Flooring contractors lay semi-dry cement screed and draw it off on their knees, which is slow and wears people out. They need a laser-guided robot that levels and compacts the spread screed by itself. It stands on the strip it has just finished, works forward, stops at a wall and turns there unaided. A line laser on a separate tripod (5/8-11 thread) gives the level.

The contractor owns the machine and pays for its repairs, so wearing pieces must come off with hand tools. It works indoors on building sites, in damp sand and cement with grains up to 8 mm, and plugs into an ordinary site socket (CEE 7). Two people carry it over steps and through doors.

The maker is a small sheet-metal and machining firm. It has no budget for moulds or casting dies, and two fitters build each machine.

| Need | Target or limit |
|---|---|
| Strip levelled in one pass | at least 1.1 m |
| Parked size | at most 900 mm wide, 950 mm long |
| Mass with laser and tripod | at most 80 kg |
| Output, with normal stops | at least 70 m²/h |
| Surface | within ±2 mm of the laser plane |
| Marks left on finished screed | at most 1 mm deep |
| Screed's resistance, on a tool up to 150 mm wide | 200 N sideways, 200 N from below |
| Supply | 230 V, 1,000 W |
| Grains that must not jam it | up to 8 mm |
| Change of a worn running surface or levelling tool | within 1 h |
| Volume | 150 a year |
| Selling price | at most €20,000 |

# The design

**A strip wider than the doorway**

Lengths are in mm. I carry 72 kg (706 N) in the load cases.

1. **A small head sweeps from side to side.** A bar over the full 1.1 m would meet 1,100/150 × 200 N = 1.5 kN. The machine's grip is only about 0.5 × 706 = 350 N.

2. **The beam telescopes.** A head 120 wide must travel 980 for a 1.1 m strip. One fixed rail would need that plus the 92 over the carriage's blocks, or 1,072, and fail the 900 doorway. An arm swinging ±60° would be 490/sin 60° = 566 long; its head would lag by 283 at the ends of the arc and leave the corners at every wall unlevelled. So an L-shaped beam slides ±295 on a fixed plate, and the carriage slides ±295 on the beam.

3. **One motor drives both stages.** A rack and pinion move the beam. A T5 belt round two pulleys on the beam is clamped to the chassis below and to the carriage above, so the carriage goes twice as far. The price aim settles this: a second drive would add a motor, a driver and a moving power lead.

**Standing on fresh screed**

4. **Two belt tracks, 230 wide.** Over 428 between axles their mean pressure is 706/(2 × 230 × 428) = 3.6 kPa. Four wheels with prints 230 × 20 would give 38 kPa.

5. **It turns on a foot.** Skidding tracks would tear the surface. A jack lowers a 230 disc and lifts the machine 50 clear; a motor turns it in a crossed roller bearing. The sole is 226 across inside its bevel, so it presses with 706/(π/4 × 226²) = 17.6 kPa. The beam must be centred first.

6. **Track motors sit above the axles.** Their gearboxes are 72 high, so on an axle at 35 they would touch the floor. A gear pair with 30 between centres raises the shaft to 53 and leaves 17 underneath.

**Holding the level**

7. **The receiver rides on the head**, so play in beam and carriage is corrected. A stepper turns a Tr12 × 3 screw, at 3/200 = 0.015 a step. The screw's lead angle is 5.2° and its friction angle, at a friction of 0.1, about 5.9°. That is too close to count on: holding with the power off is to be tested, and may need a brake.

8. **Two drums in line**, 120 and 118 in diameter, joined 1:1 by a roller chain in a closed arm. With 200 N sideways at the sole, the front spindle's bearings, whose load centres are 36 apart, carry 200 × 121/36 = 670 N and 470 N.

**What each axis needs and gets**

| Axis | Needs | Drive gives |
|---|---|---|
| Loaded track | 0.83 × 0.3 × 706 N × 0.035 m = 6.2 N m to roll; pushing the drums forward comes on top and is to be tested | 7, peak 14 N m |
| Lift | 650 N + 0.3 × 2 × 650 × 58/106 = 860 N | 1,500 N |
| Turn | about 8 kg m² × 0.31 rad/s / 0.5 s = 5 N m to start | 15 N m |
| Beam | 2 × 200 N + 70 kg × 0.2 m/s / 0.3 s = 447 N, plus seals | 450, peak 600 N |
| Height | about 110 N of head, plus friction | 400 N, for 0.5 N m at the screw; motor 1.9 N m |
| Drums | 200 N × 0.06 m = 12 N m, if all the drag rubs at the rim | 9, peak 13.5 N m at 133 rpm |

The belt holds the carriage 326 behind the front drum's axis and 213 above its sole, so the carriage's blocks see 200 × 326/(2 × 52) = 630 N from drag and 200 × 240/(2 × 48) = 500 N from lift. With 200 × 213/(2 × 52) = 410 N more from the drag's tilt that is about 1.5 kN. The beam's blocks, with the carriage 295 to one side, see about 200 × 276/(2 × 54) + 200 × 276/(2 × 72) + 200 × (295 + 127)/(2 × 72) = 1.5 kN. Both are small, as even short size 15 blocks are rated at about 5 kN. With an end buffer squashed by 10, the beam's blocks are still 3 inside their rails, while the end caps of the carriage's blocks overhang theirs by 1.

**Materials against weight, cement and price**

9. **Plates are aluminium 6061.** The chassis sides and the beam's two moving plates hold 2.6 dm³. In steel they would add 13 kg and take 67.6 kg past 80.

10. **Acetal, PA6 and stainless steel meet the screed** at arm, drums, track sides and covers, since wet cement attacks bare aluminium.

11. **No casting dies.** A €30,000 die would put €200 on each of the first year's 150 machines for one piece.

**Making**

- Chassis sides, carriage, slide and lift plates: laser-cut, with seats and fitted faces milled. Profiles stay flat.
- Walls, bearers, fixed plate, top plate: sawn bar, drilled and milled.
- Deck, tray, pan, cover: laser-cut and bent, with an inside radius equal to the sheet.
- Rollers, shafts, spindles, drums: turned; shafts and rods ground.
- Arm, track sides, guide blocks, clamps: milled from blocks.
- Gears, pinion: turned and hobbed C45; the track gears' teeth are hardened. The rack is cut from bright bar.
- Handle: one bent steel tube with welded feet, powder coated.

Bought: motors, jack, rails, bearings, belts, chains, sensors, switches, enclosure, power supplies, receiver, laser and tripod (5/8-11 thread).

**Leads across two moving stages**

12. **Two drag chains**, chassis to beam and beam to carriage. Each end moves ±295 against the other, so each loop rolls only half that. Three leads run through both to a distribution box with keyed plugs, so a faulty motor is swapped without rewiring.

13. **All drives run on 24 V.** The stop button drops their contactor and the sweep's brake closes; the logic has its own supply. The box sheds about 67 W. A flow of 16 m³/h takes that off at a rise of about 12 K.

**Assembly**

1. Screw the chassis together round the sweep motor's wall; bolt on the handle.
2. Fit gear cases, motors, beds and rollers. Slide on the endless belts from the side, fit the track sides, tension.
3. Insert the lift and turn unit from below; fit tray, pan and deck.
4. Fit fixed plate, rails and beam. Set the pinion's backlash by shifting the motor's wall; tension the sweep belt at its eccentric hubs.
5. Fit carriage, chains, height screw, head, arm and drums.
6. Fit cover, mast, receiver and control box. Test earth and stop, then calibrate on the laser.

For service, each drum hangs on one cross screw. The front axles go back 14 to free the track belts.

**Check against the brief**

- Strip: met. Work stops at ±290, so 4 × 290 + 120 = 1,280.
- Parked size: met, about 800 wide over the bumpers and 832 long over the whisker.
- Mass: not shown yet. It is 67.6 kg as drawn, but a piece-by-piece estimate runs to 74 kg before the changes below; weigh the first machine with them. Two people at the handle's sides lift 36 kg each and pass doors sideways; steps are to be tried.
- Output: to be tested. A sweep of 1,160 at 400 mm/s and a step of 80 at 110 mm/s take 3.6 s, or 102 m²/h before acceleration and stops.
- Surface: to be tested. Side drag may twist the acetal arm by half a degree, about 0.5 at the drum's rim, which the receiver doesn't see.
- Marks: to be tested, and the main doubt. At the sweep's end the centre of mass moves about 160 sideways, so one track carries 83%. As it also lies 86 ahead of the track's middle, that front edge may see 13 kPa. The foot, at 17.6 kPa, may leave a print too. If any mark is deeper than 1, the belts or the disc must grow before release.
- Screed's resistance: missed as drawn, and still to be tested. Sweep, height drive, rails and spindles carry it, but the front drum stands 393 ahead of the centre of mass, so 200 N sideways twists the machine with 79 N m. On top of the side force, that is about all the tracks hold at a friction of 0.5 with the beam centred. At the sweep's end, with 83% on one track, the weight rests on average only 0.2 m from its centre, which holds 0.5 × 706 N × 0.2 m = 71 N m, so the side force alone would slew the machine. Lift from below leaves less with the beam centred too: even without the side force only 0.5 × 506 N × 0.28 m = 71 N m. Before release the tracks must be set wider apart, with a longer back-off at walls, and grip better without deeper marks; the buyer must say whether both loads come at once, as that sets how much. If all 200 N rubs at the rim, the drums need 12 N m. Geared 15:1, their motor would peak at 9 N m and stall, so it has 22.5:1, for a peak of 13.5 N m at 133 rpm; the finish at that speed is to be tested. As 12 N m is over the rated 9, the motor's heating must be worked out, or a larger one fitted. The coupling's spider is rated for 12.5 N m, and for 25 at peaks. At the motor's peak the coupling's keys press on its hubs with 13,500/(6 × 6 × 1.5) = 250 MPa, about where aluminium yields, so the hubs are steel; the sprockets' longer keys press with at most 13,500/(6 × 8 × 1.5) = 188 MPa, also on steel.
- Supply: met. 36 A × 24 V/0.94 plus about 25 W of logic is 944 W, through a CEE 7/7 plug.
- Grains: met round the foot's rim, with 9 or more. The lift plate parks 6 under its guide blocks, so a grain caught there can stop the foot 2 short, still 8 above the floor. Missed at the tray, where the chain posts pass with 4; at the belt's two clamps, which pass the top plate and the posts with 1; at the sweep sensors, 1.5 above their cams; at the index sensor, 5 above the foot and 2 above its marks; and at the rear drum, whose hub turns 5 under the bearing housing and must be shortened. These places must be brushed clean. Before release the machine must be made to do that itself, with fixed brushes ahead of each passing part; they add drag to the sweep and must be tested with 8 mm grains.
- Change within 1 h: to be tested. The outer rear track bearing is bonded to its shaft and must be drawn off with the track side.
- Volume: not shown. Nothing needs a mould or die, but the two fitters' hours must be timed against 150 a year.
- Price: not costed; parts and labour must be added up against €20,000 before release. The single sweep drive, flat plates and catalogue motors serve it.

Three more points: before it turns at a wall, the machine must back off by at least 20, since its rear track corners swing at 492 from the foot's axis and the wall stands at 477. The beam's bumpers reach about 50 past the drum at the sweep's end, so a strip along side walls is finished by hand; the whisker leaves about 25 at the wall ahead. The brief wants the robot to work by itself, so the buyer must still say how much handwork is allowed. Whoever does it kneels where the beam runs out with up to 600 N and can crush a hand against the wall. Before release, beam ends and head need pressure edges that open the stop circuit; their run-on must be measured, and thick edges widen that strip. The foot, the chassis and the drums' bearing housings are bare aluminium and need washing after each shift, without a hose, as the box's vents are only IP54. Washing just slows the attack: they must get a cement-proof coating. None of the changes called for before release is in the model yet: it still has the tracks' old spacing and grip and the rear drum's long hub, and it lacks the fixed brushes, the pressure edges and the coating.

design.py (build123d, millimetres) builds the pieces and their assembly, and ends with product, the parts list, where each made piece names the folder of its shop programs. Its other words: bodies: what moves as one, the first standing still; joins: how the copies of a body hold; joints: a tree, each at 0 in the pose drawn; stops: copies that meet at the end of a range; couples: gears, screws, belts and cables; rolls: how it runs on the floor; cables: drawn only; order: each copy with the way it comes from, and how far; show: about six seconds of the product at work; along: threaded on before the wire is fixed; beside: lies by the product; bends: pressed aside as the other moves; yearly: how many are made in a year; spec: the ratings, loads, sizes and flows of such a product; drives: what moves each axis; tools: tool points with their payload. Part 1 of 6:

FILE: design.py
"""Laser-guided screed levelling robot: two belt tracks, a telescopic sweep beam and a two-drum head."""

import functools
import math

from build123d import *


UP, DOWN, FORE, AFT, LEFT, RIGHT = (0, 0, 1), (0, 0, -1), (0, -1, 0), (0, 1, 0), (-1, 0, 0), (1, 0, 0)
HANDS = (-1, 1)  # left, right
BASE = (Align.CENTER, Align.CENTER, Align.MIN)
CUT = Mode.SUBTRACT
LEAD_IN, EDGE_BREAK = 0.5, 0.3
DOWEL_SLOT = 1  # of two dowels, one goes into a reamed hole, and the other into a slot that is so much longer along their line
CLEAR = {3: 3.4, 4: 4.5, 5: 5.5, 6: 6.6, 8: 9}  # ISO 273 medium
COUNTERBORE = {3: (6.5, 3.4), 4: (8, 4.4), 5: (10, 5.4), 6: (11, 6.5)}
PITCH = {3: 0.5, 4: 0.7, 5: 0.8, 6: 1, 8: 1.25, 12: 1, 16: 1.5, 17: 1, 22: 1.5}
BEARINGS = {6002: (15, 32, 9), 7203: (17, 40, 12), 608: (8, 22, 7)}
TRACK_SEAT, SPINDLE_SEAT, THRUST_SEAT = (BEARINGS[number][1] - 0.02 for number in (6002, 7203, 608))  # 32 N7, 40 N7 and 22 N7
IDLER_SEAT = BEARINGS[6002][1]  # it closes to 32 N7 when its plug is pressed into the roller
WASHER_T, THICK_WASHER_T, SERRATED_T, LUG_T = 1.6, 3, 0.7, 0.8  # ISO 7089 and ISO 7093 M6 and M8, DIN 7349, DIN 6798, ring terminals

# Tracks
AXLE_Z, FRONT_AXLE_Y, REAR_AXLE_Y = 35, 32, 460
TRACK_X, TRACK_W, TRACK_T = 130, 230, 3
ROLLER_X, ROLLER_L, ROLLER_D, ROLLER_BORE = 131, 212, 64, 50
ROLLER_MID = ROLLER_X + ROLLER_L / 2
STRIP_W, STRIP_H, GROOVE_W, GROOVE_DEEP = 6, 4, 8, 5  # V-guide inside the belt
PLUG_D, PLUG_L, SPACER_L, PRESS = 51, 20, 3, 0.09
AXLE_D, JOURNAL_D, GEAR_SEAT_D = 15, 15.006, 12  # the drive shafts are 15 k6
SHAFT_X, SHAFT_L, ROLLER_KEY_X = 96, 258, 141
SHAFT_END_D = 14.97  # 15 f7: the outer bearing slides on with the track side, and is bonded with a retaining compound that lets it be drawn off
FRONT_AXLE_X, FRONT_AXLE_L, ADJUSTER_X, SPACER_D = 115, 241, 351, 18
TUBE_D, TUBE_WALL, TUBE_HALF, TENSION_X = 30, 2, 117.5, 105
AXLE_PLUG_X, NECK_D, SLACKEN = 88, 20, 14  # the front axles go back this far to let the V-guide over the rollers
TRACK_SIDE_X, TRACK_SIDE_T, TRACK_SIDE_H = 346, 12, 62
AXLE_SLOT, SLOT_DEEP, WINDOW_X, WINDOW_W, WINDOW_H = (-5, 3), 10, 17, 20, 30
BEARER_YS, BEARER_W, BEARER_H, BEARER_HOLES = (100, 246, 382), 15, 40, (-12, 12)
BED_Y, BED_L, BED_T, BED_HOLES = 246, 346, 12, (-70, 70)

# Gears: a pair in a case for each track, and the sweep's pinion
GEAR_FACE, GEAR_L, GEAR_HUB = 12, 20, 26
TRACK_MODULE, TRACK_TEETH, TRACK_BACKLASH = 1.5, 20, 0.15
MODULE, TEETH, BACKLASH = 2, 18, 0.3  # pinion and rack
MESH, PINION_R = TRACK_MODULE * TRACK_TEETH, MODULE * TEETH / 2
MESH_ANGLE = 143  # from the rear axle to the track motor's shaft
TRACK_MOTOR_Y = REAR_AXLE_Y + MESH * math.cos(math.radians(MESH_ANGLE))
TRACK_MOTOR_Z = AXLE_Z + MESH * math.sin(math.radians(MESH_ANGLE))
CASE_H, CASE_FLOOR, CASE_W, CASE_PILOT, CASE_HALF = 28, 4, 36, 34, [(-38, 7), (-22, 26), (19, 34), (51, 10)]
CASE_DOWELS, CASE_DOWEL_D, CASE_DOWEL_L = [(-16, -21), (-16, 21)], 4, 16  # the dowels are pressed in flush with the side plates' outer faces
WORM_BOX, WORM_T, WORM_OFFSET, WORM_CAN, WORM_CAN_L, WORM_ENCODER, WORM_PCR, WORM_LEGS = 72, 44, 25, 52, 100, 15, 30, 5
PLANET_D, PLANET_L, PLANET_BOSS, PLANET_PCR, PLANET_SHAFT, BRAKE_L, ENCODER_L = 62, 165, 36, 25, 31, 35, 20

# Chassis
SIDE_X, WALL_T = 118, 10
SIDE_OUT, SIDE_MID = SIDE_X + WALL_T, SIDE_X + WALL_T / 2
CASE_DOWEL_DEEP = CASE_DOWEL_L - WALL_T + 1
NOSE_Y, NOSE_TOP, SILL_Z = 12, 56, 14
CHASSIS_FRONT, CHASSIS_REAR = 63, 510
BEAM_STEP_Z, TRAY_STEP_Y, TRAY_Z, DECK_STEP_Y, DECK_Z = 151, 111, 193, 182, 234
ARCH_Z, ARCH_HALF, FRONT_ARCH_HALF, FRONT_WALL_Z = 32, 46, 92, 22  # the sills and the front wall arch 16 over the foot, twice the coarsest grain
FRONT_WALL_TOP, FRONT_WALL_ZS = 112, (30, 48)
MOTOR_WALL_Y, MOTOR_WALL_H, MOTOR_WALL_ZS, MESH_HOLE = 85, 60, (118, 140), 9  # the wall shifts 1.5 either way in its holes to set the pinion's backlash
DECK_W, DECK_T, DECK_SKIRT, DECK_SCREW_Z = 400, 2, 205, 217
PAN_Y, PAN_LIP, PAN_YS, PAN_ZS = 350, 70, (365, 490), (50, 190)
TRAY_X0, TRAY_X1, TRAY_Y0, TRAY_Y1, TRAY_LIP, TRAY_SCREW_Y, THIN = -300, 200, 113, 178, 12, 119, 1.5
TRAY_PORT, GUIDE_BAR_XS, GUIDE_BAR_W, GUIDE_BAR_T, CHASSIS_EARTH = (179, 149), (-200, 136), 10, 3, (250, 215)

# Lift and turn unit between the tracks
FOOT_Y, FOOT_D, FOOT_Z, FOOT_T, FOOT_BEVEL = 160, 230, 10, 6, 2  # under the centre of mass; drawn in, its rim stays 9 clear or more, so that the lift plate meets its guide blocks first
FOOT_PCR, INDEX_R, LIFT_STROKE = 25, 70, 60
RING_Z, RING_BORE, RING_D, RING_T, RING_SPLIT, RING_INNER_PCR, RING_OUTER_PCR, RING_SEAT = 27, 20, 70, 12, 41.5, 14, 28.5, 2
LIFT_PLATE_Z, LIFT_PLATE_T, LIFT_PLATE_HALF = RING_Z + RING_T - RING_SEAT, 12, [(30, -44), (86, -12), (115, 26), (115, 58), (20, 78)]
LIFT_PLATE_TOP = LIFT_PLATE_Z + LIFT_PLATE_T
TURN_PILOT, TURN_SHAFT_L, TURN_ANGLE, HUB_SCREW_Z = 44, 29, -20, 6.5  # the turn motor lies askew, beside the jack
ROD_X, ROD_Y, ROD_D, ROD_PLAY, ROD_L, ROD_SEAT, WIPER_D, WIPER_H = 103, 202, 16, 0.14, 181, 6, 22, 4
GUIDE_Z, GUIDE_H, GUIDE_W, GUIDE_T, GUIDE_YS, GUIDE_ZS = 55, 110, 50, 30, (-16, 16), (15, 95)
JACK_Y, JACK_TOP, JACK_LENGTH, EYE_D, EYE_END = 218, 223, 165, 22, 8  # midway between the rods
CROSS_BAR_Z, CROSS_BAR_ZS, LUG_HOLES = 190, (198, 222), (-10, 10)

# Size 15 profile rails and their blocks
RAIL_W, RAIL_H, RAIL_PITCH, RAIL_SINK, BLOCK_H, BLOCK_W, BLOCK_GAP, BLOCK_PITCH = 15, 15, 60, 5.3, 28, 34, 4.3, 26
LONG_BLOCK, SHORT_BLOCK = (61.4, (-BLOCK_PITCH / 2, BLOCK_PITCH / 2)), (40, (0,))  # length and screw holes
PLATE_T = 8

# Beam: a fixed plate, and an L of two plates that runs on it
SHIFT_DRAWN, SHIFT_TRAVEL = -2, 295
BEAM_Y = RAIL_H
FIXED_Y = BEAM_Y + PLATE_T + BLOCK_H
FIXED_L, FIXED_Z0, FIXED_Z1, REAR_RAIL_ZS, FIXED_SCREW_ZS = 750, 83, 170, (100, 154), (115, 139)
BUFFER_X, BUFFER_Z, BUFFER_D, BUFFER_CORE, BUFFER_L = 322, 127, 18, 12, 12
BEAM_L, BEAM_Z0, BEAM_Z1, FRONT_RAIL_ZS = 700, 102, 174, (110, 158)
TAB_HALF, TAB_Z, NOTCH_X, NOTCH_Z, NOTCH_W = 95, 78, 286, 135, 24
BEAM_BLOCK_X = 36  # the blocks stay on their rails with an end buffer squashed by 10
STOP_SCREW_X, STOP_SCREW_ZS = 74, (84, 123)
STOP_T, STOP_H, STOP_LEG, END_BUFFER_Y, END_BUFFER_D, END_BUFFER_L = 6, 17, 11, 19, 15, 15
TOP_HALF, TOP_FRONT, TOP_REAR, TOP_Z = 372, 13, 76, BEAM_Z1 + PLATE_T
TOP_SCREW_XS = (-342, -250, -75, 75, 250, 342)
CAM, END_CAM_X, END_CAM_L, END_CAM_Y, END_CAM_PITCH, MID_CAM_Y = 10, 295, 154, 18, 132, 48
MID_CAM_XS, MID_CAM_HOLES = (-117, 21), (-98, 14)
LAND_L, LAND_H = 10, 6  # the middle sensor stands higher than the others, and sees only this land at the beam's centre
RACK_L, RACK_H, RACK_Y, RACK_SCREW_XS, PINION_X = 744, 20, 70, (-345, -20, 20, 345), -54
PINION_Z = BEAM_Z1 - RACK_H + MODULE - PINION_R
T5, PULLEY_TEETH, PULLEY_W, BELT_W = 5, 25, 21, 16
PULLEY_R = T5 * PULLEY_TEETH / math.tau
PULLEY_X, PULLEY_Z, BELT_Y = 352.5, 193, 93
BELT_BACK = PULLEY_R + 0.5
PULLEY_BLOCK_Y, PULLEY_BLOCK, PULLEY_BLOCK_HOLES, PULLEY_BLOCK_SINK = 55, (39, 14, 25), (-13, 13), 7
BLOCK_DOWELS, BLOCK_DOWEL_D, BLOCK_DOWEL_L = (-5.5, 5.5), 5, 14  # two dowels take the overhung pulley's twist on each block
BLOCK_DOWEL_DEEP = BLOCK_DOWEL_L - PLATE_T + 1
ECCENTRIC, HUB_D, HUB_JOURNAL, HUB_FLATS = 2.5, 22, 17, 19  # each idler turns about its bolt on an eccentric hub, which tensions the belt to 180 N a run
HUB_REACH = BELT_Y - PULLEY_W / 2 - PULLEY_BLOCK_Y - PULLEY_BLOCK[1] / 2
CLAMP, CLAMP_HOLES, ANCHOR_HOLES = (52, 32, 6), [(x, y) for x in (-22, 22) for y in (-11.5, 11.5)], (-6, 6)
CLAMP_GROOVE, CLAMP_TEETH = 1.4, [T5 * (k + 0.5) for k in range(-4, 4)]
ANCHOR_Z = PULLEY_Z - BELT_BACK - PLATE_T
HOSE_D, HOSE_BORE, HOSE_SCREW_YS = 15, 8, (28, 43)

# Carriage
CARRIAGE_Y = RAIL_H - BLOCK_H
CARRIAGE_HALF, CARRIAGE_Z0, SHELF_Z, CARRIAGE_BLOCK_X = 57, 91, 382, 26
REACH_Z, REACH_SCREW_XS = PULLEY_Z + BELT_BACK, (-22, 0, 22)
SENSOR_Z, SENSOR_HOLE = TOP_Z + CAM + 1.5, 12.5
SENSOR_FACES = [(-62, END_CAM_Y, SENSOR_Z), (0, MID_CAM_Y, SENSOR_Z + LAND_H), (62, END_CAM_Y, SENSOR_Z)]
SENSORS = [(x, y) for x, y, _ in SENSOR_FACES]
LIFT_RAIL_X, LIFT_RAIL_Z, LIFT_RAIL_L = 38, 250, 260
SCREW_Y, SCREW_Z0, THRUST_Z, THRUST_H, NUT_BLOCK_Z, NUT_BLOCK_H, SMALL_BLOCK_X = -35, 162, 316, 22, 180, 30, 15.5
THRUST_ZS, THRUST_FLANGE, NUT_BLOCK_ZS, NUT_D = (6, 16), 1.5, (4.5, 14.5), 22
NEMA, NEMA_PITCH, NEMA_PILOT, NEMA_L = 56.4, 47.14, 38.1, 76  # NEMA 23
SHELF_FRONT, SHELF_REAR, SHELF_SCREW_XS, SHELF_PORT = -66, 121, (-52, -44, 44, 52), (0, 22)
JUNCTION_AT, JUNCTION, CLIP, CLIP_D = (4, 103), (104, 36, 48), (-49, 42), 10
JUNCTION_XS, ENTRY_L, ENTRY_Z, ENTRY_YS, SHELF_NOTCH = (-42, 42), 14, 6, (-10, 0, 10), (-48, 82)
SOCKETS, SOCKET_PLUG_L = [(x, z) for x in range(-38, 39, 19) for z in (9, 34)], 30
DOG_Z, DOG_H, DOG_T, DOG_REACH, DOG_ZS = 342.5, 12, 3, -112, (332, 356)

# Drag chains: one from the chassis to the beam and one from the beam to the carriage, so that each loop rolls only half the beam's shift
CHAIN_W, CHAIN_H, CHAIN_PITCH = 49, 18, 22


def chain_pins(start, headings):
    pins = [start]
    for heading in map(math.radians, headings):
        pins.append((pins[-1][0] + CHAIN_PITCH * math.cos(heading), pins[-1][1] + CHAIN_PITCH * math.sin(heading)))
    return pins


BEAM_CHAIN_Y, COLUMN_CHAIN_Y = 149, 81.5
BEAM_CHAIN = chain_pins((155, TRAY_Z + THIN + CHAIN_H / 2), [180] * 14 + [168, 145, 121, 98, 74, 51, 27, 4, -19, -36, -44, -44, -38, -28, -14] + [0] * 7)
COLUMN_CHAIN = chain_pins((-27, 252), [0] * 7 + [15, 45, 75, 105, 135, 165] + [180] * 7)
BRACKET_L, BRACKET_T, BRACKET_STUDS = 22, 2.5, [(16, -18), (16, 18)]
CHAIN_FOOT, FOOT_XS = [(BEAM_CHAIN[0][0] + x, TRAY_SCREW_Y - 1) for x in (-10, 20)], (138, 181)
SHOE_T, SHOE_RAMP = 2, 12  # the foot's roof is a shoe on which the chain's upper run glides; the rear trough passes 6 above it
POST_XS, POST_Y, POST_TOP, POST_FOOT, POST_SCREW_YS, POST_ARM = (70, 135), 110, 256, 55, (59.5, 70), (195.5, 201.5, 204.5)
POST_RAMP, POST_RELIEF, POST_RELIEF_ZS = 9, 3, (216, 221)  # each post passes the tray, the guide and the chain's foot 4 clear
TROUGH_TOP, TROUGH_W, REAR_TROUGH_X, FRONT_TROUGH_X, TROUGH_SCREW_ZS = 280, 54, (-18, 158), (-47, 150), (245, 251)
HANGER_XS, HANGER_Z = (-12, 10), 351
CHAIN_END, CHAIN_END_T = [(x, HANGER_Z + 7) for x in HANGER_XS], 3

# Head
HEAD_DOWN, HEAD_UP = 30, 90
SLIDE_Y = CARRIAGE_Y - PLATE_T - BLOCK_H
FLOOR_Z, SLIDE_TOP, SLIDE_WAIST, HEAD_BLOCK_ZS, FLOOR_SCREW_XS = 154, SHELF_Z - HEAD_UP, 215, (184, 266), (-44, -22, 0, 22, 44)
HEAD_STOPS = [(14 * h, NUT_BLOCK_Z - HEAD_DOWN - 5) for h in HANDS]  # two screw heads that the nut block lands on
COVER_HALF, COVER_FRONT, COVER_REAR, COVER_TOP, COVER_TOP_T = 65, -150, -18, 505, 2
CEILING = COVER_TOP - COVER_TOP_T
INSIDE = COVER_HALF - THIN
COVER_SCREWS = [(SLIDE_Y - PLATE_T / 2, 176), (SLIDE_Y - PLATE_T / 2, 206), (-75, FLOOR_Z + PLATE_T / 2), (-138, FLOOR_Z + PLATE_T / 2)]
V3_HOLES = (22.2, 10.3)  # a V3 microswitch is tilted so that its diagonal holes lie level
LIMIT_Y, LIMIT_PITCH, LIMIT_ZS = -94, round(math.hypot(*V3_HOLES), 1), {-1: 392.5, 1: 232.5}
LIMIT_SET, LIMIT_WASHER_T, V3_T = 1.5, 0.8, 10.3  # each switch slides so far up and down in slots under its washers, and is set to trip 1 before the head's stop
NUT_STRIP = (LIMIT_PITCH + 9, 8, 3)
GROMMET, GROMMET_HOLE, EARTH_STUD = (-43, 222), 20, (-28, -51)
SHAKER_X, SHAKER_ZS = -43, (196, 250)
DRUM_YS, DRUM_Z = (-100, -233), 14
ARM_HALF, ARM_FRONT, ARM_REAR, ARM_Z = 46, -268, -60, 113
ARM_BOLTS = [(x, y) for x in (-37, 37) for y in (-70, -136)]
ARM_SLEEVE_D, ARM_DOWELS, ARM_DOWEL_D, ARM_DOWEL_L = 10, [(x, DRUM_YS[0]) for x in (-37, 37)], 5, 20
LID_T, LID_SCREWS = 2, [(x, y) for x in (-40, 40) for y in (-261, -159)]
ARM_TOP = FLOOR_Z - LID_T
POCKET_W, POCKET_Z, POCKET_YS, WEEP_D, SPINDLE_PORT = 54, 131, (DRUM_YS[0], DRUM_YS[1] - 1), 4.5, 18
CORD, CORD_R, CORD_GROOVE = 2, 29.5, 1.4  # the lid squeezes a sponge cord round the pocket by 30%
CARTRIDGE_D, CARTRIDGE_FLANGE, CARTRIDGE_Z, CARTRIDGE_PCR, FLANGE_T, CARTRIDGE_LIP = 48, 70, 95, 29.5, 6, 34
SPINDLE_D, SPINDLE_Z, SPINDLE_BEARING_Z, SPROCKET_Z, SPINDLE_TOPS = 22, 40, 105, 135, (171, 151)
SPINDLE_M, SPINDLE_NUT_Z, SPINDLE_NUT = BEARINGS[7203][0], SPINDLE_BEARING_Z + 2 * BEARINGS[7203][2], (24, 28, 5)  # lock nut KM3, M17 x 1: face, diameter and height
RELIEF_D, RELIEF_W, CLIP_GROOVE_D, CLIP_GROOVE_W, BORE_CLIP_T = 15.4, 2.5, 42.5, 1.85, 1.75  # the thread's run-out, and the groove for a circlip DIN 472
LINK, ROLLER, SPROCKET_TEETH, SPROCKET_W, SPROCKET_KEY, CHAIN_Z, HUB_FLAT = 9.525, 6.35, 14, 13, 12, 139.5, 30.5  # roller chain ISO 606 06B-1
SPROCKET_R = LINK / 2 / math.sin(math.pi / SPROCKET_TEETH)
LANTERN_H, LANTERN_SPIGOT, DRUM_SHAFT_L = 47, 38, 25
COUPLING_Z, COUPLING_L, COUPLING_HUB, COUPLING_KEY, COUPLING_SCREW_ZS = 160, 35, 11, 10, (7, 28)  # jaw coupling size 14, with 13 between the shafts' ends
REAR_DRUM_D, REAR_DRUM_H, REAR_RIM, REAR_HUB_D, REAR_HUB_H, REAR_FLOOR, REAR_SCREW_Z = 120, 55, 7, 64, 76, 36, 77
FRONT_DRUM_D, FRONT_DRUM_H, SLEEVE_H, SLEEVE_T, RECESS_D, RECESS_DEEP, FRONT_SCREW_Z = 118, 73, 69, 2, 85, 9, 69
FRONT_SCREW_ANGLE = 180 + 2 * 360 / SPROCKET_TEETH
WHISKER_Y, WHISKER_XS, WHISKER_Z, WHISKER_STEP = -254, (-10, 10), 13, 24.5
MAST_Y, MAST_D, MAST_BORE, MAST_Z, MAST_SEAT, MAST_HOLES = -105, 40, 24, 385, 4, [(-9, -13), (9, -13)]
MAST_RISE, HEAD_TIE_Z, HEAD_TIE_ANGLE, BUNDLE_D = 90, 355, 210, 14
BUSH_D, BUSH_NECK, BUSH_L, BUSH_SCREW_X = 78, 56, 28, 33
SLIT, SLIT_Y, SLIT_Z, PINCH_X, PINCH_Y, PINCH_Z, KEY_HOLE = 2, -6, -14, 10, -29.5, -21, 8  # the mast's clamp
COLLAR_Z, COLLAR_D, COLLAR_H, SOCKET_Z, RECEIVER_HOLES = 513, 70, 25, 526, [(-9, 9), (9, 9)]
RECEIVER_X, RECEIVER_W, RECEIVER_H, RECEIVER_T = -6, 56, 169, 26
RECEIVER_WINDOW = (-1, 12, -3, -2, 119, 158)

# Handle and cable boom
HANDLE_D, HANDLE_WALL, HANDLE_R, HANDLE_X, HANDLE_REAR, HANDLE_FRONT, HANDLE_Z0, HANDLE_Z1 = 32, 2, 60, 337, 300, 57, 209, 475
HANDLE_FOOT, HANDLE_HOLES, HANDLE_END = (72, 48, 6), [(y, z) for y in (-26, 26) for z in (-14, 14)], 130
BOOM_Y, BOOM_ANGLE, BOOM_D, BOOM_START, BOOM_L, BOOM_HOOK_R, BOOM_HOOK = 228, 13.5, 5, 17, 430, 12, 70
BOOM_CLAMP_D, BOOM_CLAMP_T, BOOM_TIP, BOOM_TIE = 74, 20, 10, 56
BOOM_THREAD, BOOM_SHANK, WING_SCREW_L = 10, 10, 25  # the plain shank takes the bending where it leaves the clamp

# Control box
BOX_Y, BOX_W, BOX_D, BOX_Z, BOX_H, BOX_WALL, BOX_RIB_Z, BOX_LID_H = 360, 392, 296, DECK_Z + DECK_T, 149, 3, 80, 21
HINGE_X, HINGE_W, KNUCKLE_R, LID_RELIEF = 117, 32, 6, 2.5
HINGE_Y, HINGE_Z, BOX_LEDGE = KNUCKLE_R - BOX_D / 2, BOX_H + BOX_LID_H - KNUCKLE_R - 0.5, 15
BOX_SCREWS = [(x, y) for x in (-SIDE_MID, SIDE_MID) for y in (-120, 120)]
PORTS, PORT_D = [(-50, -30), (40, -30), (160, -30)], 28
PORT_LEADS = [[(-4, 4, 6), (4, 4, 6), (2, -4.5, 7), (-6, -4, 3)], [(4, -3, 5), (-3, 4, 5), (-4, -4, 4), (5, 5, 3)], [(-3.5, -5, 8), (5.5, 0, 8), (-3.5, 5, 6.5)]]  # place in the port and diameter
FAN_X, OUTLET_Y, VENT_Z = -131, -40, 72  # the fan blows in at the rear left, and the air leaves past the drivers through the right wall
VENT_HOLE, VENT_FRAME, VENT_T, VENT_NECK, FAN, FAN_T = 92, 109, 6, 18, 80, 28
PANEL_Z, PANEL, PANEL_SCREWS = BOX_Z + 10, (370, 264, 4), [(x, y) for x in (-176, 176) for y in (-126, 126)]
PANEL_TOP = PANEL_Z + PANEL[2]
STOP_AT, SELECTORS, SELECTOR_TURNS, BUTTONS = (4, 30), [(-66, 48), (112, 46)], (0, 80), [(-121, 52), (-119, 16), (110, 4)]
ISOLATOR, MAINS_GLAND = (42, 48), (79, 60)
SUPPLY_AT, SUPPLY, SUPPLY_HOLES = (49, 110), (240, 41, 115), (-90, 90)
DRIVERS, DRIVER_HOLES = [(-50, -98), (37, -98), (124, -98)], [(-37, -26), (37, 26)]
DRIVER_H, DRIVER_SOCKETS, STEP_DRIVER_H, STEP_SOCKET, PLUG_H = 28, [(-15, 16), (15, 16)], 33, (34, -12), 14
STEP_DRIVER_AT, FILTER_AT, RADIO_AT, FUSES_AT, DIN_AT = (120, 30), (-108, 42), (-158, 82), (100, -37), (-140, -76)
DIN_XS = {"Breaker": -32, "Logic supply": -11.5, "Safety relay": 11.5, "Contactor": 32}
EARTH_BAR_AT, EARTH_BAR, EARTH_BAR_HOLES = (-134, -6), (96, 12, 10), (-42, 42)
EARTH_WAYS = {"mains": (-28, 60), "supply": (-14, 60), "head": (0, -60), "right side": (14, -60), "left side": (28, -60)}  # each earth lead's place on the bar, and its lug's heading
BOARD_AT, BOARD, BOARD_HOLES, SPACER_H = (-18, 32), (130, 90, 1.6), [(x, y) for x in (-60, 0, 60) for y in (-40, 40)], 8
BOARD_PLUGS = {"24 V": (-57, 22), "driver 1": (-42, -38), "driver 2": (-18, -38), "driver 3": (21, -38), "index": (45, -38), "stepper": (58, -22), "column": (58, 10), "lid": (-20, 38),
               "safety relay": (-44, 38), "radio": (-58, -16), "switched": (20, 38)}

# Line laser on its tripod
TRIPOD_AT, TRIPOD_R, TRIPOD_HUB_Z, TRIPOD_TOP = (563, 522), 242, 490, 556


# ---- Features that the pieces share


def on(point, way):
    """A place whose z axis points that way."""
    return Location(Plane(point, z_dir=way))


def front(y):
    """The plane of a plate that faces forward, with its back at y: sketched in x and z."""
    return Location(Plane.XZ.offset(-y))


def side(x):
    """The plane of a plate that faces right, with its left face at x: sketched in y and z."""
    return Location(Plane.YZ.offset(x))


def across(hand, x, y, z=AXLE_Z, angle=0):
    """A place on a track's axis, pointing outward on the left or right."""
    return Location(Plane((hand * x, y, z), x_dir=(0, math.cos(math.radians(angle)), math.sin(math.radians(angle))), z_dir=(hand, 0, 0)))


def ring(radius, count, start=0):
    return [(radius * math.cos(a), radius * math.sin(a)) for a in (math.radians(start + 360 * k / count) for k in range(count))]


def row(length):
    """The screw holes of a rail, about its middle."""
    count = int((length - 12) // RAIL_PITCH) + 1
    return [RAIL_PITCH * (k - (count - 1) / 2) for k in range(count)]


def level(points, z):
    return [(x, y, z) for x, y in points]


def block(x0, x1, y0, y1, z0, z1, mode=Mode.ADD):
    with Locations(((x0 + x1) / 2, (y0 + y1) / 2, (z0 + z1) / 2)):
        Box(abs(x1 - x0), abs(y1 - y0), abs(z1 - z0), mode=mode)


def barrel(d, start, way, length, mode=Mode.ADD):
    with Locations(on(start, way)):
        Cylinder(d / 2, length, align=BASE, mode=mode)


def holes(points, facing, d, depth):
    """Plain holes in a face that looks toward facing; a thread is drawn at its major diameter."""
    with Locations(*[on(p, -Vector(facing)) for p in points]):
        Cylinder(d / 2, depth, align=BASE, mode=CUT)


def counterbores(points, facing, m, depth, sink=None):
    with Locations(*[on(p, facing) for p in points]):
        CounterBoreHole(CLEAR[m] / 2, COUNTERBORE[m][0] / 2, sink or COUNTERBORE[m][1], depth)


def countersinks(points, facing, m, depth):
    with Locations(*[on(p, facing) for p in points]):
        CounterSinkHole(CLEAR[m] / 2, 1.12 * m, depth, 90)  # ISO 10642


def seats(points, facing, d, depth):
    """Fitting bores, with a lead-in."""
    holes(points, facing, d, depth)
    with Locations(*[on(p, -Vector(facing)) for p in points]):
        Cone(d / 2 + LEAD_IN, d / 2, LEAD_IN, align=BASE, mode=CUT)


def outline(points, radius=0, plane=Plane.XY):
    with BuildSketch(plane) as sketch:
        Polygon(*points, align=None)
        if radius:
            fillet(sketch.vertices(), radius)
    return sketch.sketch


def half_section(points):
    """The section of a turned piece, from (radius, z) or (radius, z, chamfer)."""
    with BuildSketch(Plane.XZ) as sketch:
        Polygon(*[p[:2] for p in points], align=None)
        for r, z, size in (p for p in points if len(p) == 3):
            chamfer(sketch.vertices().sort_by_distance((r, z, 0))[0], size)
    return sketch.sketch


def slots(points, z, apart, width, depth, rotation=0):
    """Slots with round ends, cut upward from z."""
    with BuildSketch(Plane.XY.offset(z)) as sketch:
        with Locations(*points):
            SlotCenterToCenter(apart, width, rotation=rotation)
    extrude(sketch.sketch, depth, mode=CUT)


def folded(points, t, plane):
    """The section of sheet bent along these mid-thickness points, with an inside radius of t."""
    with BuildSketch(plane) as sketch:
        with BuildLine():
            FilletPolyline(*points, radius=1.5 * t)
            offset(amount=t / 2, side=Side.BOTH, kind=Kind.INTERSECTION)
        make_face()
        for end, near in ((points[0], points[1]), (points[-1], points[-2])):  # square ends
            way = (Vector(end) - Vector(near)).normalized()
            with Locations(Vector(end) + way * t):
                Rectangle(2 * t, 2 * t, mode=CUT)
    return sketch.sketch


def cut_edges(sheet, t):
    """The edges that cutting leaves on both faces of a sheet of this thickness."""
    through = lambda edge: abs(edge.length - t) < 0.001
    return [edge for face in sheet.faces() if any(map(through, face.edges())) for edge in face.edges() if not through(edge)]


def slot(z, length, width, radius):
    """A keyway's outline on the +x side of a shaft, on the plane of its floor."""
    with BuildSketch(Plane.YZ.offset(radius)) as sketch:
        with Locations((0, z)):
            SlotOverall(length, width, rotation=90)
    return sketch.sketch


# ---- Tracks


def make_roller_tube():
    r, c = ROLLER_D / 2, LEAD_IN
    with BuildPart() as tube:
        revolve(half_section([(PLUG_D / 2, 0, c), (r, 0, c), (r, ROLLER_L, c), (PLUG_D / 2, ROLLER_L, c), (PLUG_D / 2, ROLLER_L - PLUG_L), (ROLLER_BORE / 2, ROLLER_L - PLUG_L),
                              (ROLLER_BORE / 2, PLUG_L), (PLUG_D / 2, PLUG_L)]), Axis.Z)
        z0, z1 = (ROLLER_L - GROOVE_W) / 2, (ROLLER_L + GROOVE_W) / 2
        revolve(half_section([(r - GROOVE_DEEP, z0), (r, z0), (r, z1), (r - GROOVE_DEEP, z1)]), Axis.Z, mode=CUT)
    return tube.part


def make_drive_plug():
    r, bore, c = (PLUG_D + PRESS) / 2, AXLE_D / 2 + 0.02, LEAD_IN
    with BuildPart() as plug:
        revolve(half_section([(bore, -PLUG_L, c), (r, -PLUG_L, 1), (r, 0), (bore, 0, c)]), Axis.Z)
        block(0, 9.8, -2.5, 2.5, -PLUG_L, 0, CUT)  # keyway DIN 6885, 5 wide
    return plug.part


def make_idler_plug():
    seat, width = IDLER_SEAT, BEARINGS[6002][2]
    r = (PLUG_D + PRESS) / 2
    with BuildPart() as plug:
        revolve(half_section([(13, -PLUG_L), (r, -PLUG_L, 1), (r, 0), (seat / 2, 0, LEAD_IN), (seat / 2, -width), (13, -width)]), Axis.Z)  # for a 6002
    return plug.part


def make_drive_shaft():
    r, g, end, step, c = JOURNAL_D / 2, GEAR_SEAT_D / 2 - 0.01, SHAFT_END_D / 2, TRACK_SIDE_X - SHAFT_X, LEAD_IN
    with BuildPart() as shaft:
        revolve(half_section([(0, 0), (g, 0, c), (g, GEAR_L), (r, GEAR_L, c), (r, step), (end, step), (end, SHAFT_L, c), (0, SHAFT_L)]), Axis.Z)
        extrude(slot(GEAR_L / 2, 16, 4, 3.5), 5, mode=CUT)
        extrude(slot(ROLLER_KEY_X - SHAFT_X, 18, 5, 4.5), 5, mode=CUT)
    return shaft.part


def make_front_axle():
    r = AXLE_D / 2 - 0.005  # h6
    with BuildPart() as axle:
        revolve(half_section([(0, 0), (r, 0, LEAD_IN), (r, FRONT_AXLE_L, LEAD_IN), (0, FRONT_AXLE_L)]), Axis.Z)
        holes([(r, 0, ADJUSTER_X - FRONT_AXLE_X)], RIGHT, 5, AXLE_D)
    return axle.part


def make_spacer_tube():  # keeps the front bearings' inner rings apart
    with BuildPart() as tube:
        Cylinder(SPACER_D / 2, ROLLER_L - 2 * BEARINGS[6002][2], align=BASE)
        Hole(SPACER_D / 2 - 1)
    return tube.part


def make_axle_plug():
    r, step, end, floor, c = TUBE_D / 2 - TUBE_WALL - 0.15, TUBE_HALF - AXLE_PLUG_X, ROLLER_X - AXLE_PLUG_X, FRONT_AXLE_X - AXLE_PLUG_X, LEAD_IN
    with BuildPart() as plug:
        revolve(half_section([(0, 0), (r, 0, 1), (r, step), (NECK_D / 2, step), (NECK_D / 2, end, c), (AXLE_D / 2 + 0.025, end, c), (AXLE_D / 2 + 0.025, floor), (0, floor)]), Axis.Z)
        holes([(-r, 0, TENSION_X - AXLE_PLUG_X)], LEFT, 8, 2 * r)
    return plug.part


def make_tension_tube():
    with BuildPart() as tube:
        Cylinder(TUBE_D / 2, 2 * TUBE_HALF)
        Hole(TUBE_D / 2 - TUBE_WALL)
        holes([(-TUBE_D / 2, 0, h * TENSION_X) for h in HANDS], LEFT, CLEAR[8], TUBE_D)
    return tube.part


def make_bearer():
    half = (TRACK_SIDE_X - SIDE_OUT) / 2
    with BuildPart() as bearer:
        Box(2 * half, BEARER_W, BEARER_H)
        for hand in HANDS:
            holes([(hand * half, 0, z) for z in BEARER_HOLES], (hand, 0, 0), 6, 19)
        holes([(x, 0, -BEARER_H / 2) for x in BED_HOLES], DOWN, 5, 13)
    return bearer.part


def make_slider_bed():
    with BuildPart() as bed:
        Box(ROLLER_L, BED_L, BED_T, align=BASE)
        block(-GROOVE_W / 2, GROOVE_W / 2, -BED_L / 2, BED_L / 2, 0, GROOVE_DEEP, CUT)
        countersinks([(x, y - BED_Y, 0) for x in BED_HOLES for y in BEARER_YS], DOWN, 5, BED_T)
    return bed.part


def make_track_side():
    seat, width = TRACK_SEAT, BEARINGS[6002][2]
    span = REAR_AXLE_Y - FRONT_AXLE_Y
    with BuildPart() as plate:
        with BuildSketch():
            with Locations((span / 2, 0)):
                SlotCenterToCenter(span, TRACK_SIDE_H)
        extrude(amount=TRACK_SIDE_T)
        seats([(span, 0, 0)], DOWN, seat, width)  # 32 N7 for a 6002
        holes([(span, 0, 0)], DOWN, 24, width + 1)
        slots([(sum(AXLE_SLOT) / 2, 0)], 0, AXLE_SLOT[1] - AXLE_SLOT[0], AXLE_D + 0.2, SLOT_DEEP)  # the front axle slides here
        slots([(WINDOW_X, 0)], 0, WINDOW_H - WINDOW_W, WINDOW_W, TRACK_SIDE_T, 90)  # a spanner reaches the adjuster, whose head bears on the rear wall
        countersinks([(y - FRONT_AXLE_Y, z, TRACK_SIDE_T) for y in BEARER_YS for z in BEARER_HOLES], UP, 6, TRACK_SIDE_T)
    return plate.part


@functools.cache
def spur_gear(module, teeth, backlash):
    pitch = module * teeth / 2
    base, root, tip = pitch * math.cos(math.radians(20)), pitch - 1.25 * module, pitch + module
    involute = lambda r: math.tan(math.acos(base / r)) - math.acos(base / r)
    half = lambda r: (math.pi * module - backlash) / 4 / pitch + involute(pitch) - involute(max(r, base))
    flank = [(r * math.cos(half(r)), r * math.sin(half(r))) for r in (base + (tip - base) * k / 4 for k in range(5))]
    foot = ((root - 0.5) * math.cos(half(root)), (root - 0.5) * math.sin(half(root)))
    with BuildSketch() as tooth:
        with BuildLine():
            Spline(*flank)
            Polyline(flank[0], foot, (foot[0], 0))
            mirror(about=Plane.XZ)
            ThreePointArc(flank[-1], (tip, 0), (flank[-1][0], -flank[-1][1]))
        make_face()
    with BuildPart() as gear:
        Cylinder(GEAR_HUB / 2, GEAR_L - GEAR_FACE, align=BASE)
        with BuildSketch(Plane.XY.offset(GEAR_L - GEAR_FACE)):
            Circle(root)
            with PolarLocations(0, teeth):
                add(tooth.sketch)
        extrude(amount=GEAR_FACE)
        seats([(0, 0, 0)], DOWN, GEAR_SEAT_D, GEAR_L)
        seats([(0, 0, GEAR_L)], UP, GEAR_SEAT_D, 1)
        block(0, 7.8, -2, 2, 0, GEAR_L, CUT)  # keyway DIN 6885, 4 wide
        holes([(GEAR_HUB / 2, 0, 4)], RIGHT, 4, GEAR_HUB / 2)
    return gear.part


def make_gear():  # its teeth are induction hardened, and its bore is ground afterwards
    return spur_gear(TRACK_MODULE, TRACK_TEETH, TRACK_BACKLASH)


def make_pinion():
    return spur_gear(MODULE, TEETH, BACKLASH)


def make_gear_case():  # packed with grease and bedded on flange sealant; the motor and the axle's sealed bearing shut its two openings
    with BuildPart() as case:
        extrude(outline([(x, -y) for x, y in CASE_HALF] + CASE_HALF[::-1], 8), CASE_H)
        slots([(MESH / 2, 0)], CASE_FLOOR, MESH, CASE_W, CASE_H)
        seats([(0, 0, 0)], DOWN, CASE_PILOT, CASE_FLOOR)
        holes(level(ring(WORM_PCR, 3, 180), CASE_H), UP, CLEAR[5], CASE_H)
        holes(level(CASE_DOWELS[:1], CASE_H), UP, CASE_DOWEL_D, CASE_DOWEL_DEEP)  # reamed
        slots(CASE_DOWELS[1:], CASE_H - CASE_DOWEL_DEEP, DOWEL_SLOT, CASE_DOWEL_D, CASE_DOWEL_DEEP, 90)
    return case.part


# ---- Chassis

TRACK_MOTOR_HOLES = [(TRACK_MOTOR_Y + y, TRACK_MOTOR_Z + z) for y, z in ring(WORM_PCR, 3, MESH_ANGLE)]
GEAR_CASES = [across(h, SIDE_X - CASE_H, TRACK_MOTOR_Y, TRACK_MOTOR_Z, MESH_ANGLE + 180) for h in HANDS]
CASE_DOWEL_HOLES = [tuple((GEAR_CASES[1] * Pos(x, y)).position)[1:] for x, y in CASE_DOWELS]
SIDE_SCREWS = [(CHASSIS_FRONT + WALL_T / 2, z) for z in FRONT_WALL_ZS] + [(JACK_Y, z) for z in CROSS_BAR_ZS] + [(ROD_Y + y, GUIDE_Z + z) for y in GUIDE_YS for z in GUIDE_ZS]
MOTOR_WALL_SCREWS = [(MOTOR_WALL_Y + WALL_T / 2, z) for z in MOTOR_WALL_ZS]
BEARER_SCREWS = [(y, AXLE_Z + z) for y in BEARER_YS for z in BEARER_HOLES]
HANDLE_SCREWS = [(HANDLE_REAR + y, HANDLE_Z0 + z) for y, z in HANDLE_HOLES]
SHEET_SCREWS = ([((DECK_STEP_Y, DECK_SCREW_Z), FORE, DECK_T), ((CHASSIS_REAR, DECK_SCREW_Z), AFT, DECK_T)]
                + [((CHASSIS_REAR, z), AFT, DECK_T) for z in PAN_ZS] + [((y, SILL_Z), DOWN, DECK_T) for y in PAN_YS])


def chassis_side(hand):
    seat, width = TRACK_SEAT, BEARINGS[6002][2]
    mid = WALL_T / 2
    with BuildPart() as plate:
        with BuildSketch() as sketch:
            arch = [(FOOT_Y - ARCH_HALF, SILL_Z), (FOOT_Y - ARCH_HALF, ARCH_Z), (FOOT_Y + ARCH_HALF, ARCH_Z), (FOOT_Y + ARCH_HALF, SILL_Z)]
            Polygon((NOSE_Y, SILL_Z), *arch, (CHASSIS_REAR, SILL_Z), (CHASSIS_REAR, DECK_Z), (DECK_STEP_Y, DECK_Z), (DECK_STEP_Y, TRAY_Z), (TRAY_STEP_Y, TRAY_Z), (TRAY_STEP_Y, BEAM_STEP_Z),
                    (CHASSIS_FRONT, BEAM_STEP_Z), (CHASSIS_FRONT, NOSE_TOP), (NOSE_Y, NOSE_TOP), align=None)
            fillet(sketch.vertices().filter_by(lambda v: v.X > NOSE_Y + 1), 3)
            fillet(sketch.vertices().filter_by(lambda v: v.X < NOSE_Y + 1), 8)
            with Locations((FRONT_AXLE_Y + SLACKEN - 20, AXLE_Z)):  # the fork for the front axle
                SlotCenterToCenter(40, NECK_D + 0.4, mode=CUT)
        extrude(amount=WALL_T)
        seats([(REAR_AXLE_Y, AXLE_Z, WALL_T)], UP, seat, width)  # 32 N7 for a 6002
        holes([(REAR_AXLE_Y, AXLE_Z, WALL_T)], UP, 25, WALL_T)
        countersinks(level(SIDE_SCREWS, WALL_T), UP, 6, WALL_T)
        countersinks(level(TRACK_MOTOR_HOLES, WALL_T), UP, 5, WALL_T)
        holes(level(BEARER_SCREWS, WALL_T), UP, CLEAR[6], WALL_T)
        holes(level(HANDLE_SCREWS, WALL_T), UP, 6, WALL_T)
        holes(level(MOTOR_WALL_SCREWS, WALL_T), UP, MESH_HOLE, WALL_T)
        holes(level(CASE_DOWEL_HOLES, WALL_T), UP, CASE_DOWEL_D, WALL_T)
        holes(level([CHASSIS_EARTH], WALL_T), UP, 5, WALL_T)
        holes([(CHASSIS_FRONT, z, mid) for z in FIXED_SCREW_ZS], LEFT, 6, 19)
        holes([(BOX_Y + y, DECK_Z, mid) for _, y in BOX_SCREWS[:2]], AFT, 5, 15)
        holes([(TRAY_SCREW_Y, TRAY_Z, mid)], AFT, 4, 11)
        for (y, z), way, _ in SHEET_SCREWS:
            holes([(y, z, mid)], (way[1], way[2], 0), 5, 13.5)
        if hand < 0:
            mirror(about=Plane.XY, mode=Mode.REPLACE)
    return plate.part


def make_left_side():
    return chassis_side(-1)


def make_right_side():
    return chassis_side(1)


def wall_ends(zs):
    for hand in HANDS:
        holes([(hand * SIDE_X, z, WALL_T / 2) for z in zs], (hand, 0, 0), 6, 19)


def make_front_wall():
    with BuildPart() as wall:
        block(-SIDE_X, SIDE_X, FRONT_WALL_Z, FRONT_WALL_TOP, 0, WALL_T)
        block(-FRONT_ARCH_HALF, FRONT_ARCH_HALF, FRONT_WALL_Z, ARCH_Z, 0, WALL_T, CUT)
        wall_ends(FRONT_WALL_ZS)
    return wall.part


SWEEP_MOTOR_HOLES = [(PINION_X + x, PINION_Z + z) for x, z in ring(PLANET_PCR, 4, 45)]


def make_motor_wall():
    with BuildPart() as wall:
        block(-SIDE_X, SIDE_X, ANCHOR_Z - MOTOR_WALL_H, ANCHOR_Z, 0, WALL_T)
        seats([(PINION_X, PINION_Z, 0)], DOWN, PLANET_BOSS, WALL_T)
        holes(level(SWEEP_MOTOR_HOLES, 0), DOWN, CLEAR[5], WALL_T)
        holes([(x, ANCHOR_Z, WALL_T / 2) for x in ANCHOR_HOLES], AFT, 4, 11)
        wall_ends(MOTOR_WALL_ZS)
    return wall.part


def make_cross_bar():
    notch = JACK_TOP - 12
    with BuildPart() as bar:
        extrude(outline([(-SIDE_X, CROSS_BAR_Z), (-26, CROSS_BAR_Z), (-26, notch), (26, notch), (26, CROSS_BAR_Z), (SIDE_X, CROSS_BAR_Z), (SIDE_X, DECK_Z), (-SIDE_X, DECK_Z)], 2), WALL_T)
        holes([(0, JACK_TOP, WALL_T)], UP, 6.2, WALL_T)
        wall_ends(CROSS_BAR_ZS)
    return bar.part


def make_deck(brushed=True):
    t = DECK_T
    y0, y1, z = DECK_STEP_Y - t / 2, CHASSIS_REAR + t / 2, DECK_Z + t / 2
    with BuildPart() as deck:
        extrude(folded([(y0, DECK_SKIRT), (y0, z), (y1, z), (y1, DECK_SKIRT)], t, Plane.YZ), DECK_W / 2, both=True)
        fillet(deck.edges().filter_by(Axis.Y).group_by(Axis.Z)[0], 6)
        if brushed:
            chamfer(cut_edges(deck, t), EDGE_BREAK)
        holes([(x, BOX_Y + y, BOX_Z) for x, y in BOX_SCREWS], UP, CLEAR[5], t)
        holes([(x, BOX_Y + y, BOX_Z) for x, y in PORTS], UP, PORT_D, t)
        for y, way in ((DECK_STEP_Y - t, FORE), (CHASSIS_REAR + t, AFT)):
            holes([(h * SIDE_MID, y, DECK_SCREW_Z) for h in HANDS], way, CLEAR[6], t)
    return deck.part


def make_pan():  # shuts the drive bay against sand from below, behind and ahead
    t = DECK_T
    z, root = SILL_Z - t / 2, PAN_Y + 2 * t
    with BuildPart() as pan:
        extrude(folded([(root, z), (CHASSIS_REAR + t / 2, z), (CHASSIS_REAR + t / 2, DECK_SKIRT - 1)], t, Plane.YZ), SIDE_OUT + 1, both=True)
        extrude(folded([(PAN_Y - 2 * t, PAN_LIP), (PAN_Y - 2 * t, z), (root + t, z)], t, Plane.YZ), SIDE_X - 0.5, both=True)
        holes([(h * SIDE_MID, y, SILL_Z - t) for h in HANDS for y in PAN_YS], DOWN, CLEAR[6], t)
        holes([(h * SIDE_MID, CHASSIS_REAR + t, z) for h in HANDS for z in PAN_ZS], AFT, CLEAR[6], t)
    return pan.part


def make_tray(brushed=True):
    z, y = TRAY_Z + THIN / 2, TRAY_Y1 - THIN / 2
    with BuildPart() as tray:
        extrude(folded([(TRAY_Y0, z), (y, z), (y, TRAY_Z + TRAY_LIP)], THIN, Plane.YZ.offset(TRAY_X0)), TRAY_X1 - TRAY_X0, dir=RIGHT)
        fillet(tray.edges().filter_by(Axis.Z).group_by(Axis.Y)[0], 4)
        if brushed:
            chamfer(cut_edges(tray, THIN), EDGE_BREAK)
        holes([(h * SIDE_MID, TRAY_SCREW_Y, TRAY_Z) for h in HANDS], DOWN, CLEAR[4], THIN)
        holes(level([TRAY_PORT], TRAY_Z), DOWN, PORT_D, THIN)
        holes(level(CHAIN_FOOT, TRAY_Z), DOWN, CLEAR[3], THIN)
    return tray.part


def make_chain_guide():  # its screws are sunk, so that nothing stands up under the passing posts
    with BuildPart() as guide:
        block(*GUIDE_BAR_XS, -GUIDE_BAR_W / 2, GUIDE_BAR_W / 2, 0, GUIDE_BAR_T)
        countersinks([(h * SIDE_MID, 0, GUIDE_BAR_T) for h in HANDS], UP, 4, GUIDE_BAR_T)
    return guide.part


# ---- Lift and turn unit

TURN_MOTOR_HOLES, RING_HOLES = ring(WORM_PCR, 3, 30 + TURN_ANGLE), ring(RING_OUTER_PCR, 6, TURN_ANGLE)
ROD_SEAT_D = ROD_D - ROD_PLAY + 0.02

def make_lift_plate():
    t, rods = LIFT_PLATE_T, [(h * ROD_X, ROD_Y - FOOT_Y) for h in HANDS]
    with BuildPart() as plate:
        extrude(outline(LIFT_PLATE_HALF + [(-x, y) for x, y in reversed(LIFT_PLATE_HALF)], 8), t)
        seats([(0, 0, 0)], DOWN, RING_D, RING_SEAT)  # 70 H7, bored in line with the motor's pilot
        seats([(0, 0, t)], UP, TURN_PILOT, t)
        holes(level(TURN_MOTOR_HOLES, RING_SEAT), DOWN, 9.5, COUNTERBORE[5][1])
        holes(level(TURN_MOTOR_HOLES, 0), DOWN, CLEAR[5], t)
        holes(level(RING_HOLES, 0), DOWN, 3, t)
        seats(level(rods, t), UP, ROD_SEAT_D, ROD_SEAT)
        holes(level(rods, t), UP, CLEAR[8], t)
        holes([(0, JACK_Y - FOOT_Y + y, t) for y in LUG_HOLES], UP, CLEAR[5], t)
        holes([(INDEX_R, 0, t)], UP, SENSOR_HOLE, t)
    return plate.part


def make_guide_rod():
    r = (ROD_D - ROD_PLAY) / 2
    with BuildPart() as rod:
        revolve(half_section([(0, 0), (r, 0, LEAD_IN), (r, ROD_L, 1), (0, ROD_L)]), Axis.Z)
        holes([(0, 0, 0)], DOWN, 8, 19)
    return rod.part


def make_guide_block():
    back = SIDE_X - ROD_X
    with BuildPart() as guide:
        block(back - GUIDE_T, back, -GUIDE_W / 2, GUIDE_W / 2, 0, GUIDE_H)
        seats([(0, 0, 0)], DOWN, WIPER_D, WIPER_H)
        holes([(0, 0, 0)], DOWN, ROD_D, GUIDE_H)
        holes([(back, y, z) for y in GUIDE_YS for z in GUIDE_ZS], RIGHT, 6, 20)
    return guide.part


def make_jack_lug():
    with BuildPart() as lug:
        extrude(outline([(-15, 0), (15, 0), (15, 20), (-15, 20)], 2), WALL_T)
        holes([(0, JACK_TOP - JACK_LENGTH - LIFT_PLATE_TOP, WALL_T)], UP, 6.2, WALL_T)
        holes([(x, 0, WALL_T / 2) for x in LUG_HOLES], FORE, 5, 20)
    return lug.part


def make_foot_hub():
    step, bore, spigot = RING_Z - FOOT_Z - FOOT_T, GEAR_SEAT_D / 2, RING_BORE / 2 - 0.01
    with BuildPart() as hub:
        revolve(half_section([(bore, 0), (32, 0), (32, step - 1), (18, step - 1), (18, step), (spigot, step), (spigot, step + RING_T, LEAD_IN), (bore, step + RING_T, LEAD_IN)]), Axis.Z)
        block(0, 7.8, -2, 2, 0, step + RING_T, CUT)  # keyway DIN 6885, 4 wide
        counterbores(level(ring(RING_INNER_PCR, 6, 30), 0), DOWN, 3, step)
        holes(level(ring(FOOT_PCR, 4, 45), 0), DOWN, 5, step - 1)
        holes([(-32, 0, HUB_SCREW_Z)], LEFT, 4, 32)
        holes([(-32, 0, HUB_SCREW_Z)], LEFT, CLEAR[4], 16)
    return hub.part


def make_foot():
    with BuildPart() as foot:
        Cylinder(FOOT_D / 2, FOOT_T, align=BASE)
        chamfer(foot.edges().filter_by(GeomType.CIRCLE), FOOT_BEVEL)  # the upper bevel sheds grains off the rim
        countersinks(level(ring(FOOT_PCR, 4, 45), 0), DOWN, 5, FOOT_T)
        holes(level(ring(INDEX_R, 4), 0), DOWN, 5, FOOT_T)
    return foot.part


# ---- Beam

FIXED_T = CHASSIS_FRONT - FIXED_Y
REAR_RAIL_HOLES = [(x, z) for z in REAR_RAIL_ZS for x in row(FIXED_L)]
FRONT_RAIL_HOLES = [(x, z) for z in FRONT_RAIL_ZS for x in row(BEAM_L)]
FIXED_SCREWS = [(h * SIDE_MID, z) for h in HANDS for z in FIXED_SCREW_ZS]
BEAM_BLOCKS = [(h * BEAM_BLOCK_X, z) for z in REAR_RAIL_ZS for h in HANDS]
BEAM_BLOCK_HOLES = [(x + i * BLOCK_PITCH / 2, z + k * BLOCK_PITCH / 2) for x, z in BEAM_BLOCKS for i in HANDS for k in HANDS]
STOP_SCREWS = [(h * STOP_SCREW_X, z) for h in HANDS for z in STOP_SCREW_ZS]
CAM_HOLES = [(h * END_CAM_X + k * END_CAM_PITCH / 2, END_CAM_Y) for h in HANDS for k in HANDS] + [(x, MID_CAM_Y) for x in MID_CAM_HOLES]
PULLEY_BLOCK_SCREWS = [(h * PULLEY_X + x, PULLEY_BLOCK_Y) for h in HANDS for x in PULLEY_BLOCK_HOLES]
PULLEY_BLOCK_DOWELS = [(h * PULLEY_X + x, PULLEY_BLOCK_Y) for h in HANDS for x in BLOCK_DOWELS]
TOP_SCREWS = [(x, BEAM_Y + PLATE_T / 2) for x in TOP_SCREW_XS]
RACK_SCREWS = [(x, RACK_Y) for x in RACK_SCREW_XS]
POST_SCREWS = [(x, y) for x in POST_XS for y in POST_SCREW_YS]


def make_fixed_plate():
    with BuildPart() as plate:
        block(-FIXED_L / 2, FIXED_L / 2, FIXED_Z0, FIXED_Z1, 0, FIXED_T)
        holes(level(REAR_RAIL_HOLES, FIXED_T), UP, 4, FIXED_T)
        counterbores(level(FIXED_SCREWS, FIXED_T), UP, 6, FIXED_T)
        holes([(h * BUFFER_X, BUFFER_Z, FIXED_T) for h in HANDS], UP, 6, FIXED_T)
    return plate.part
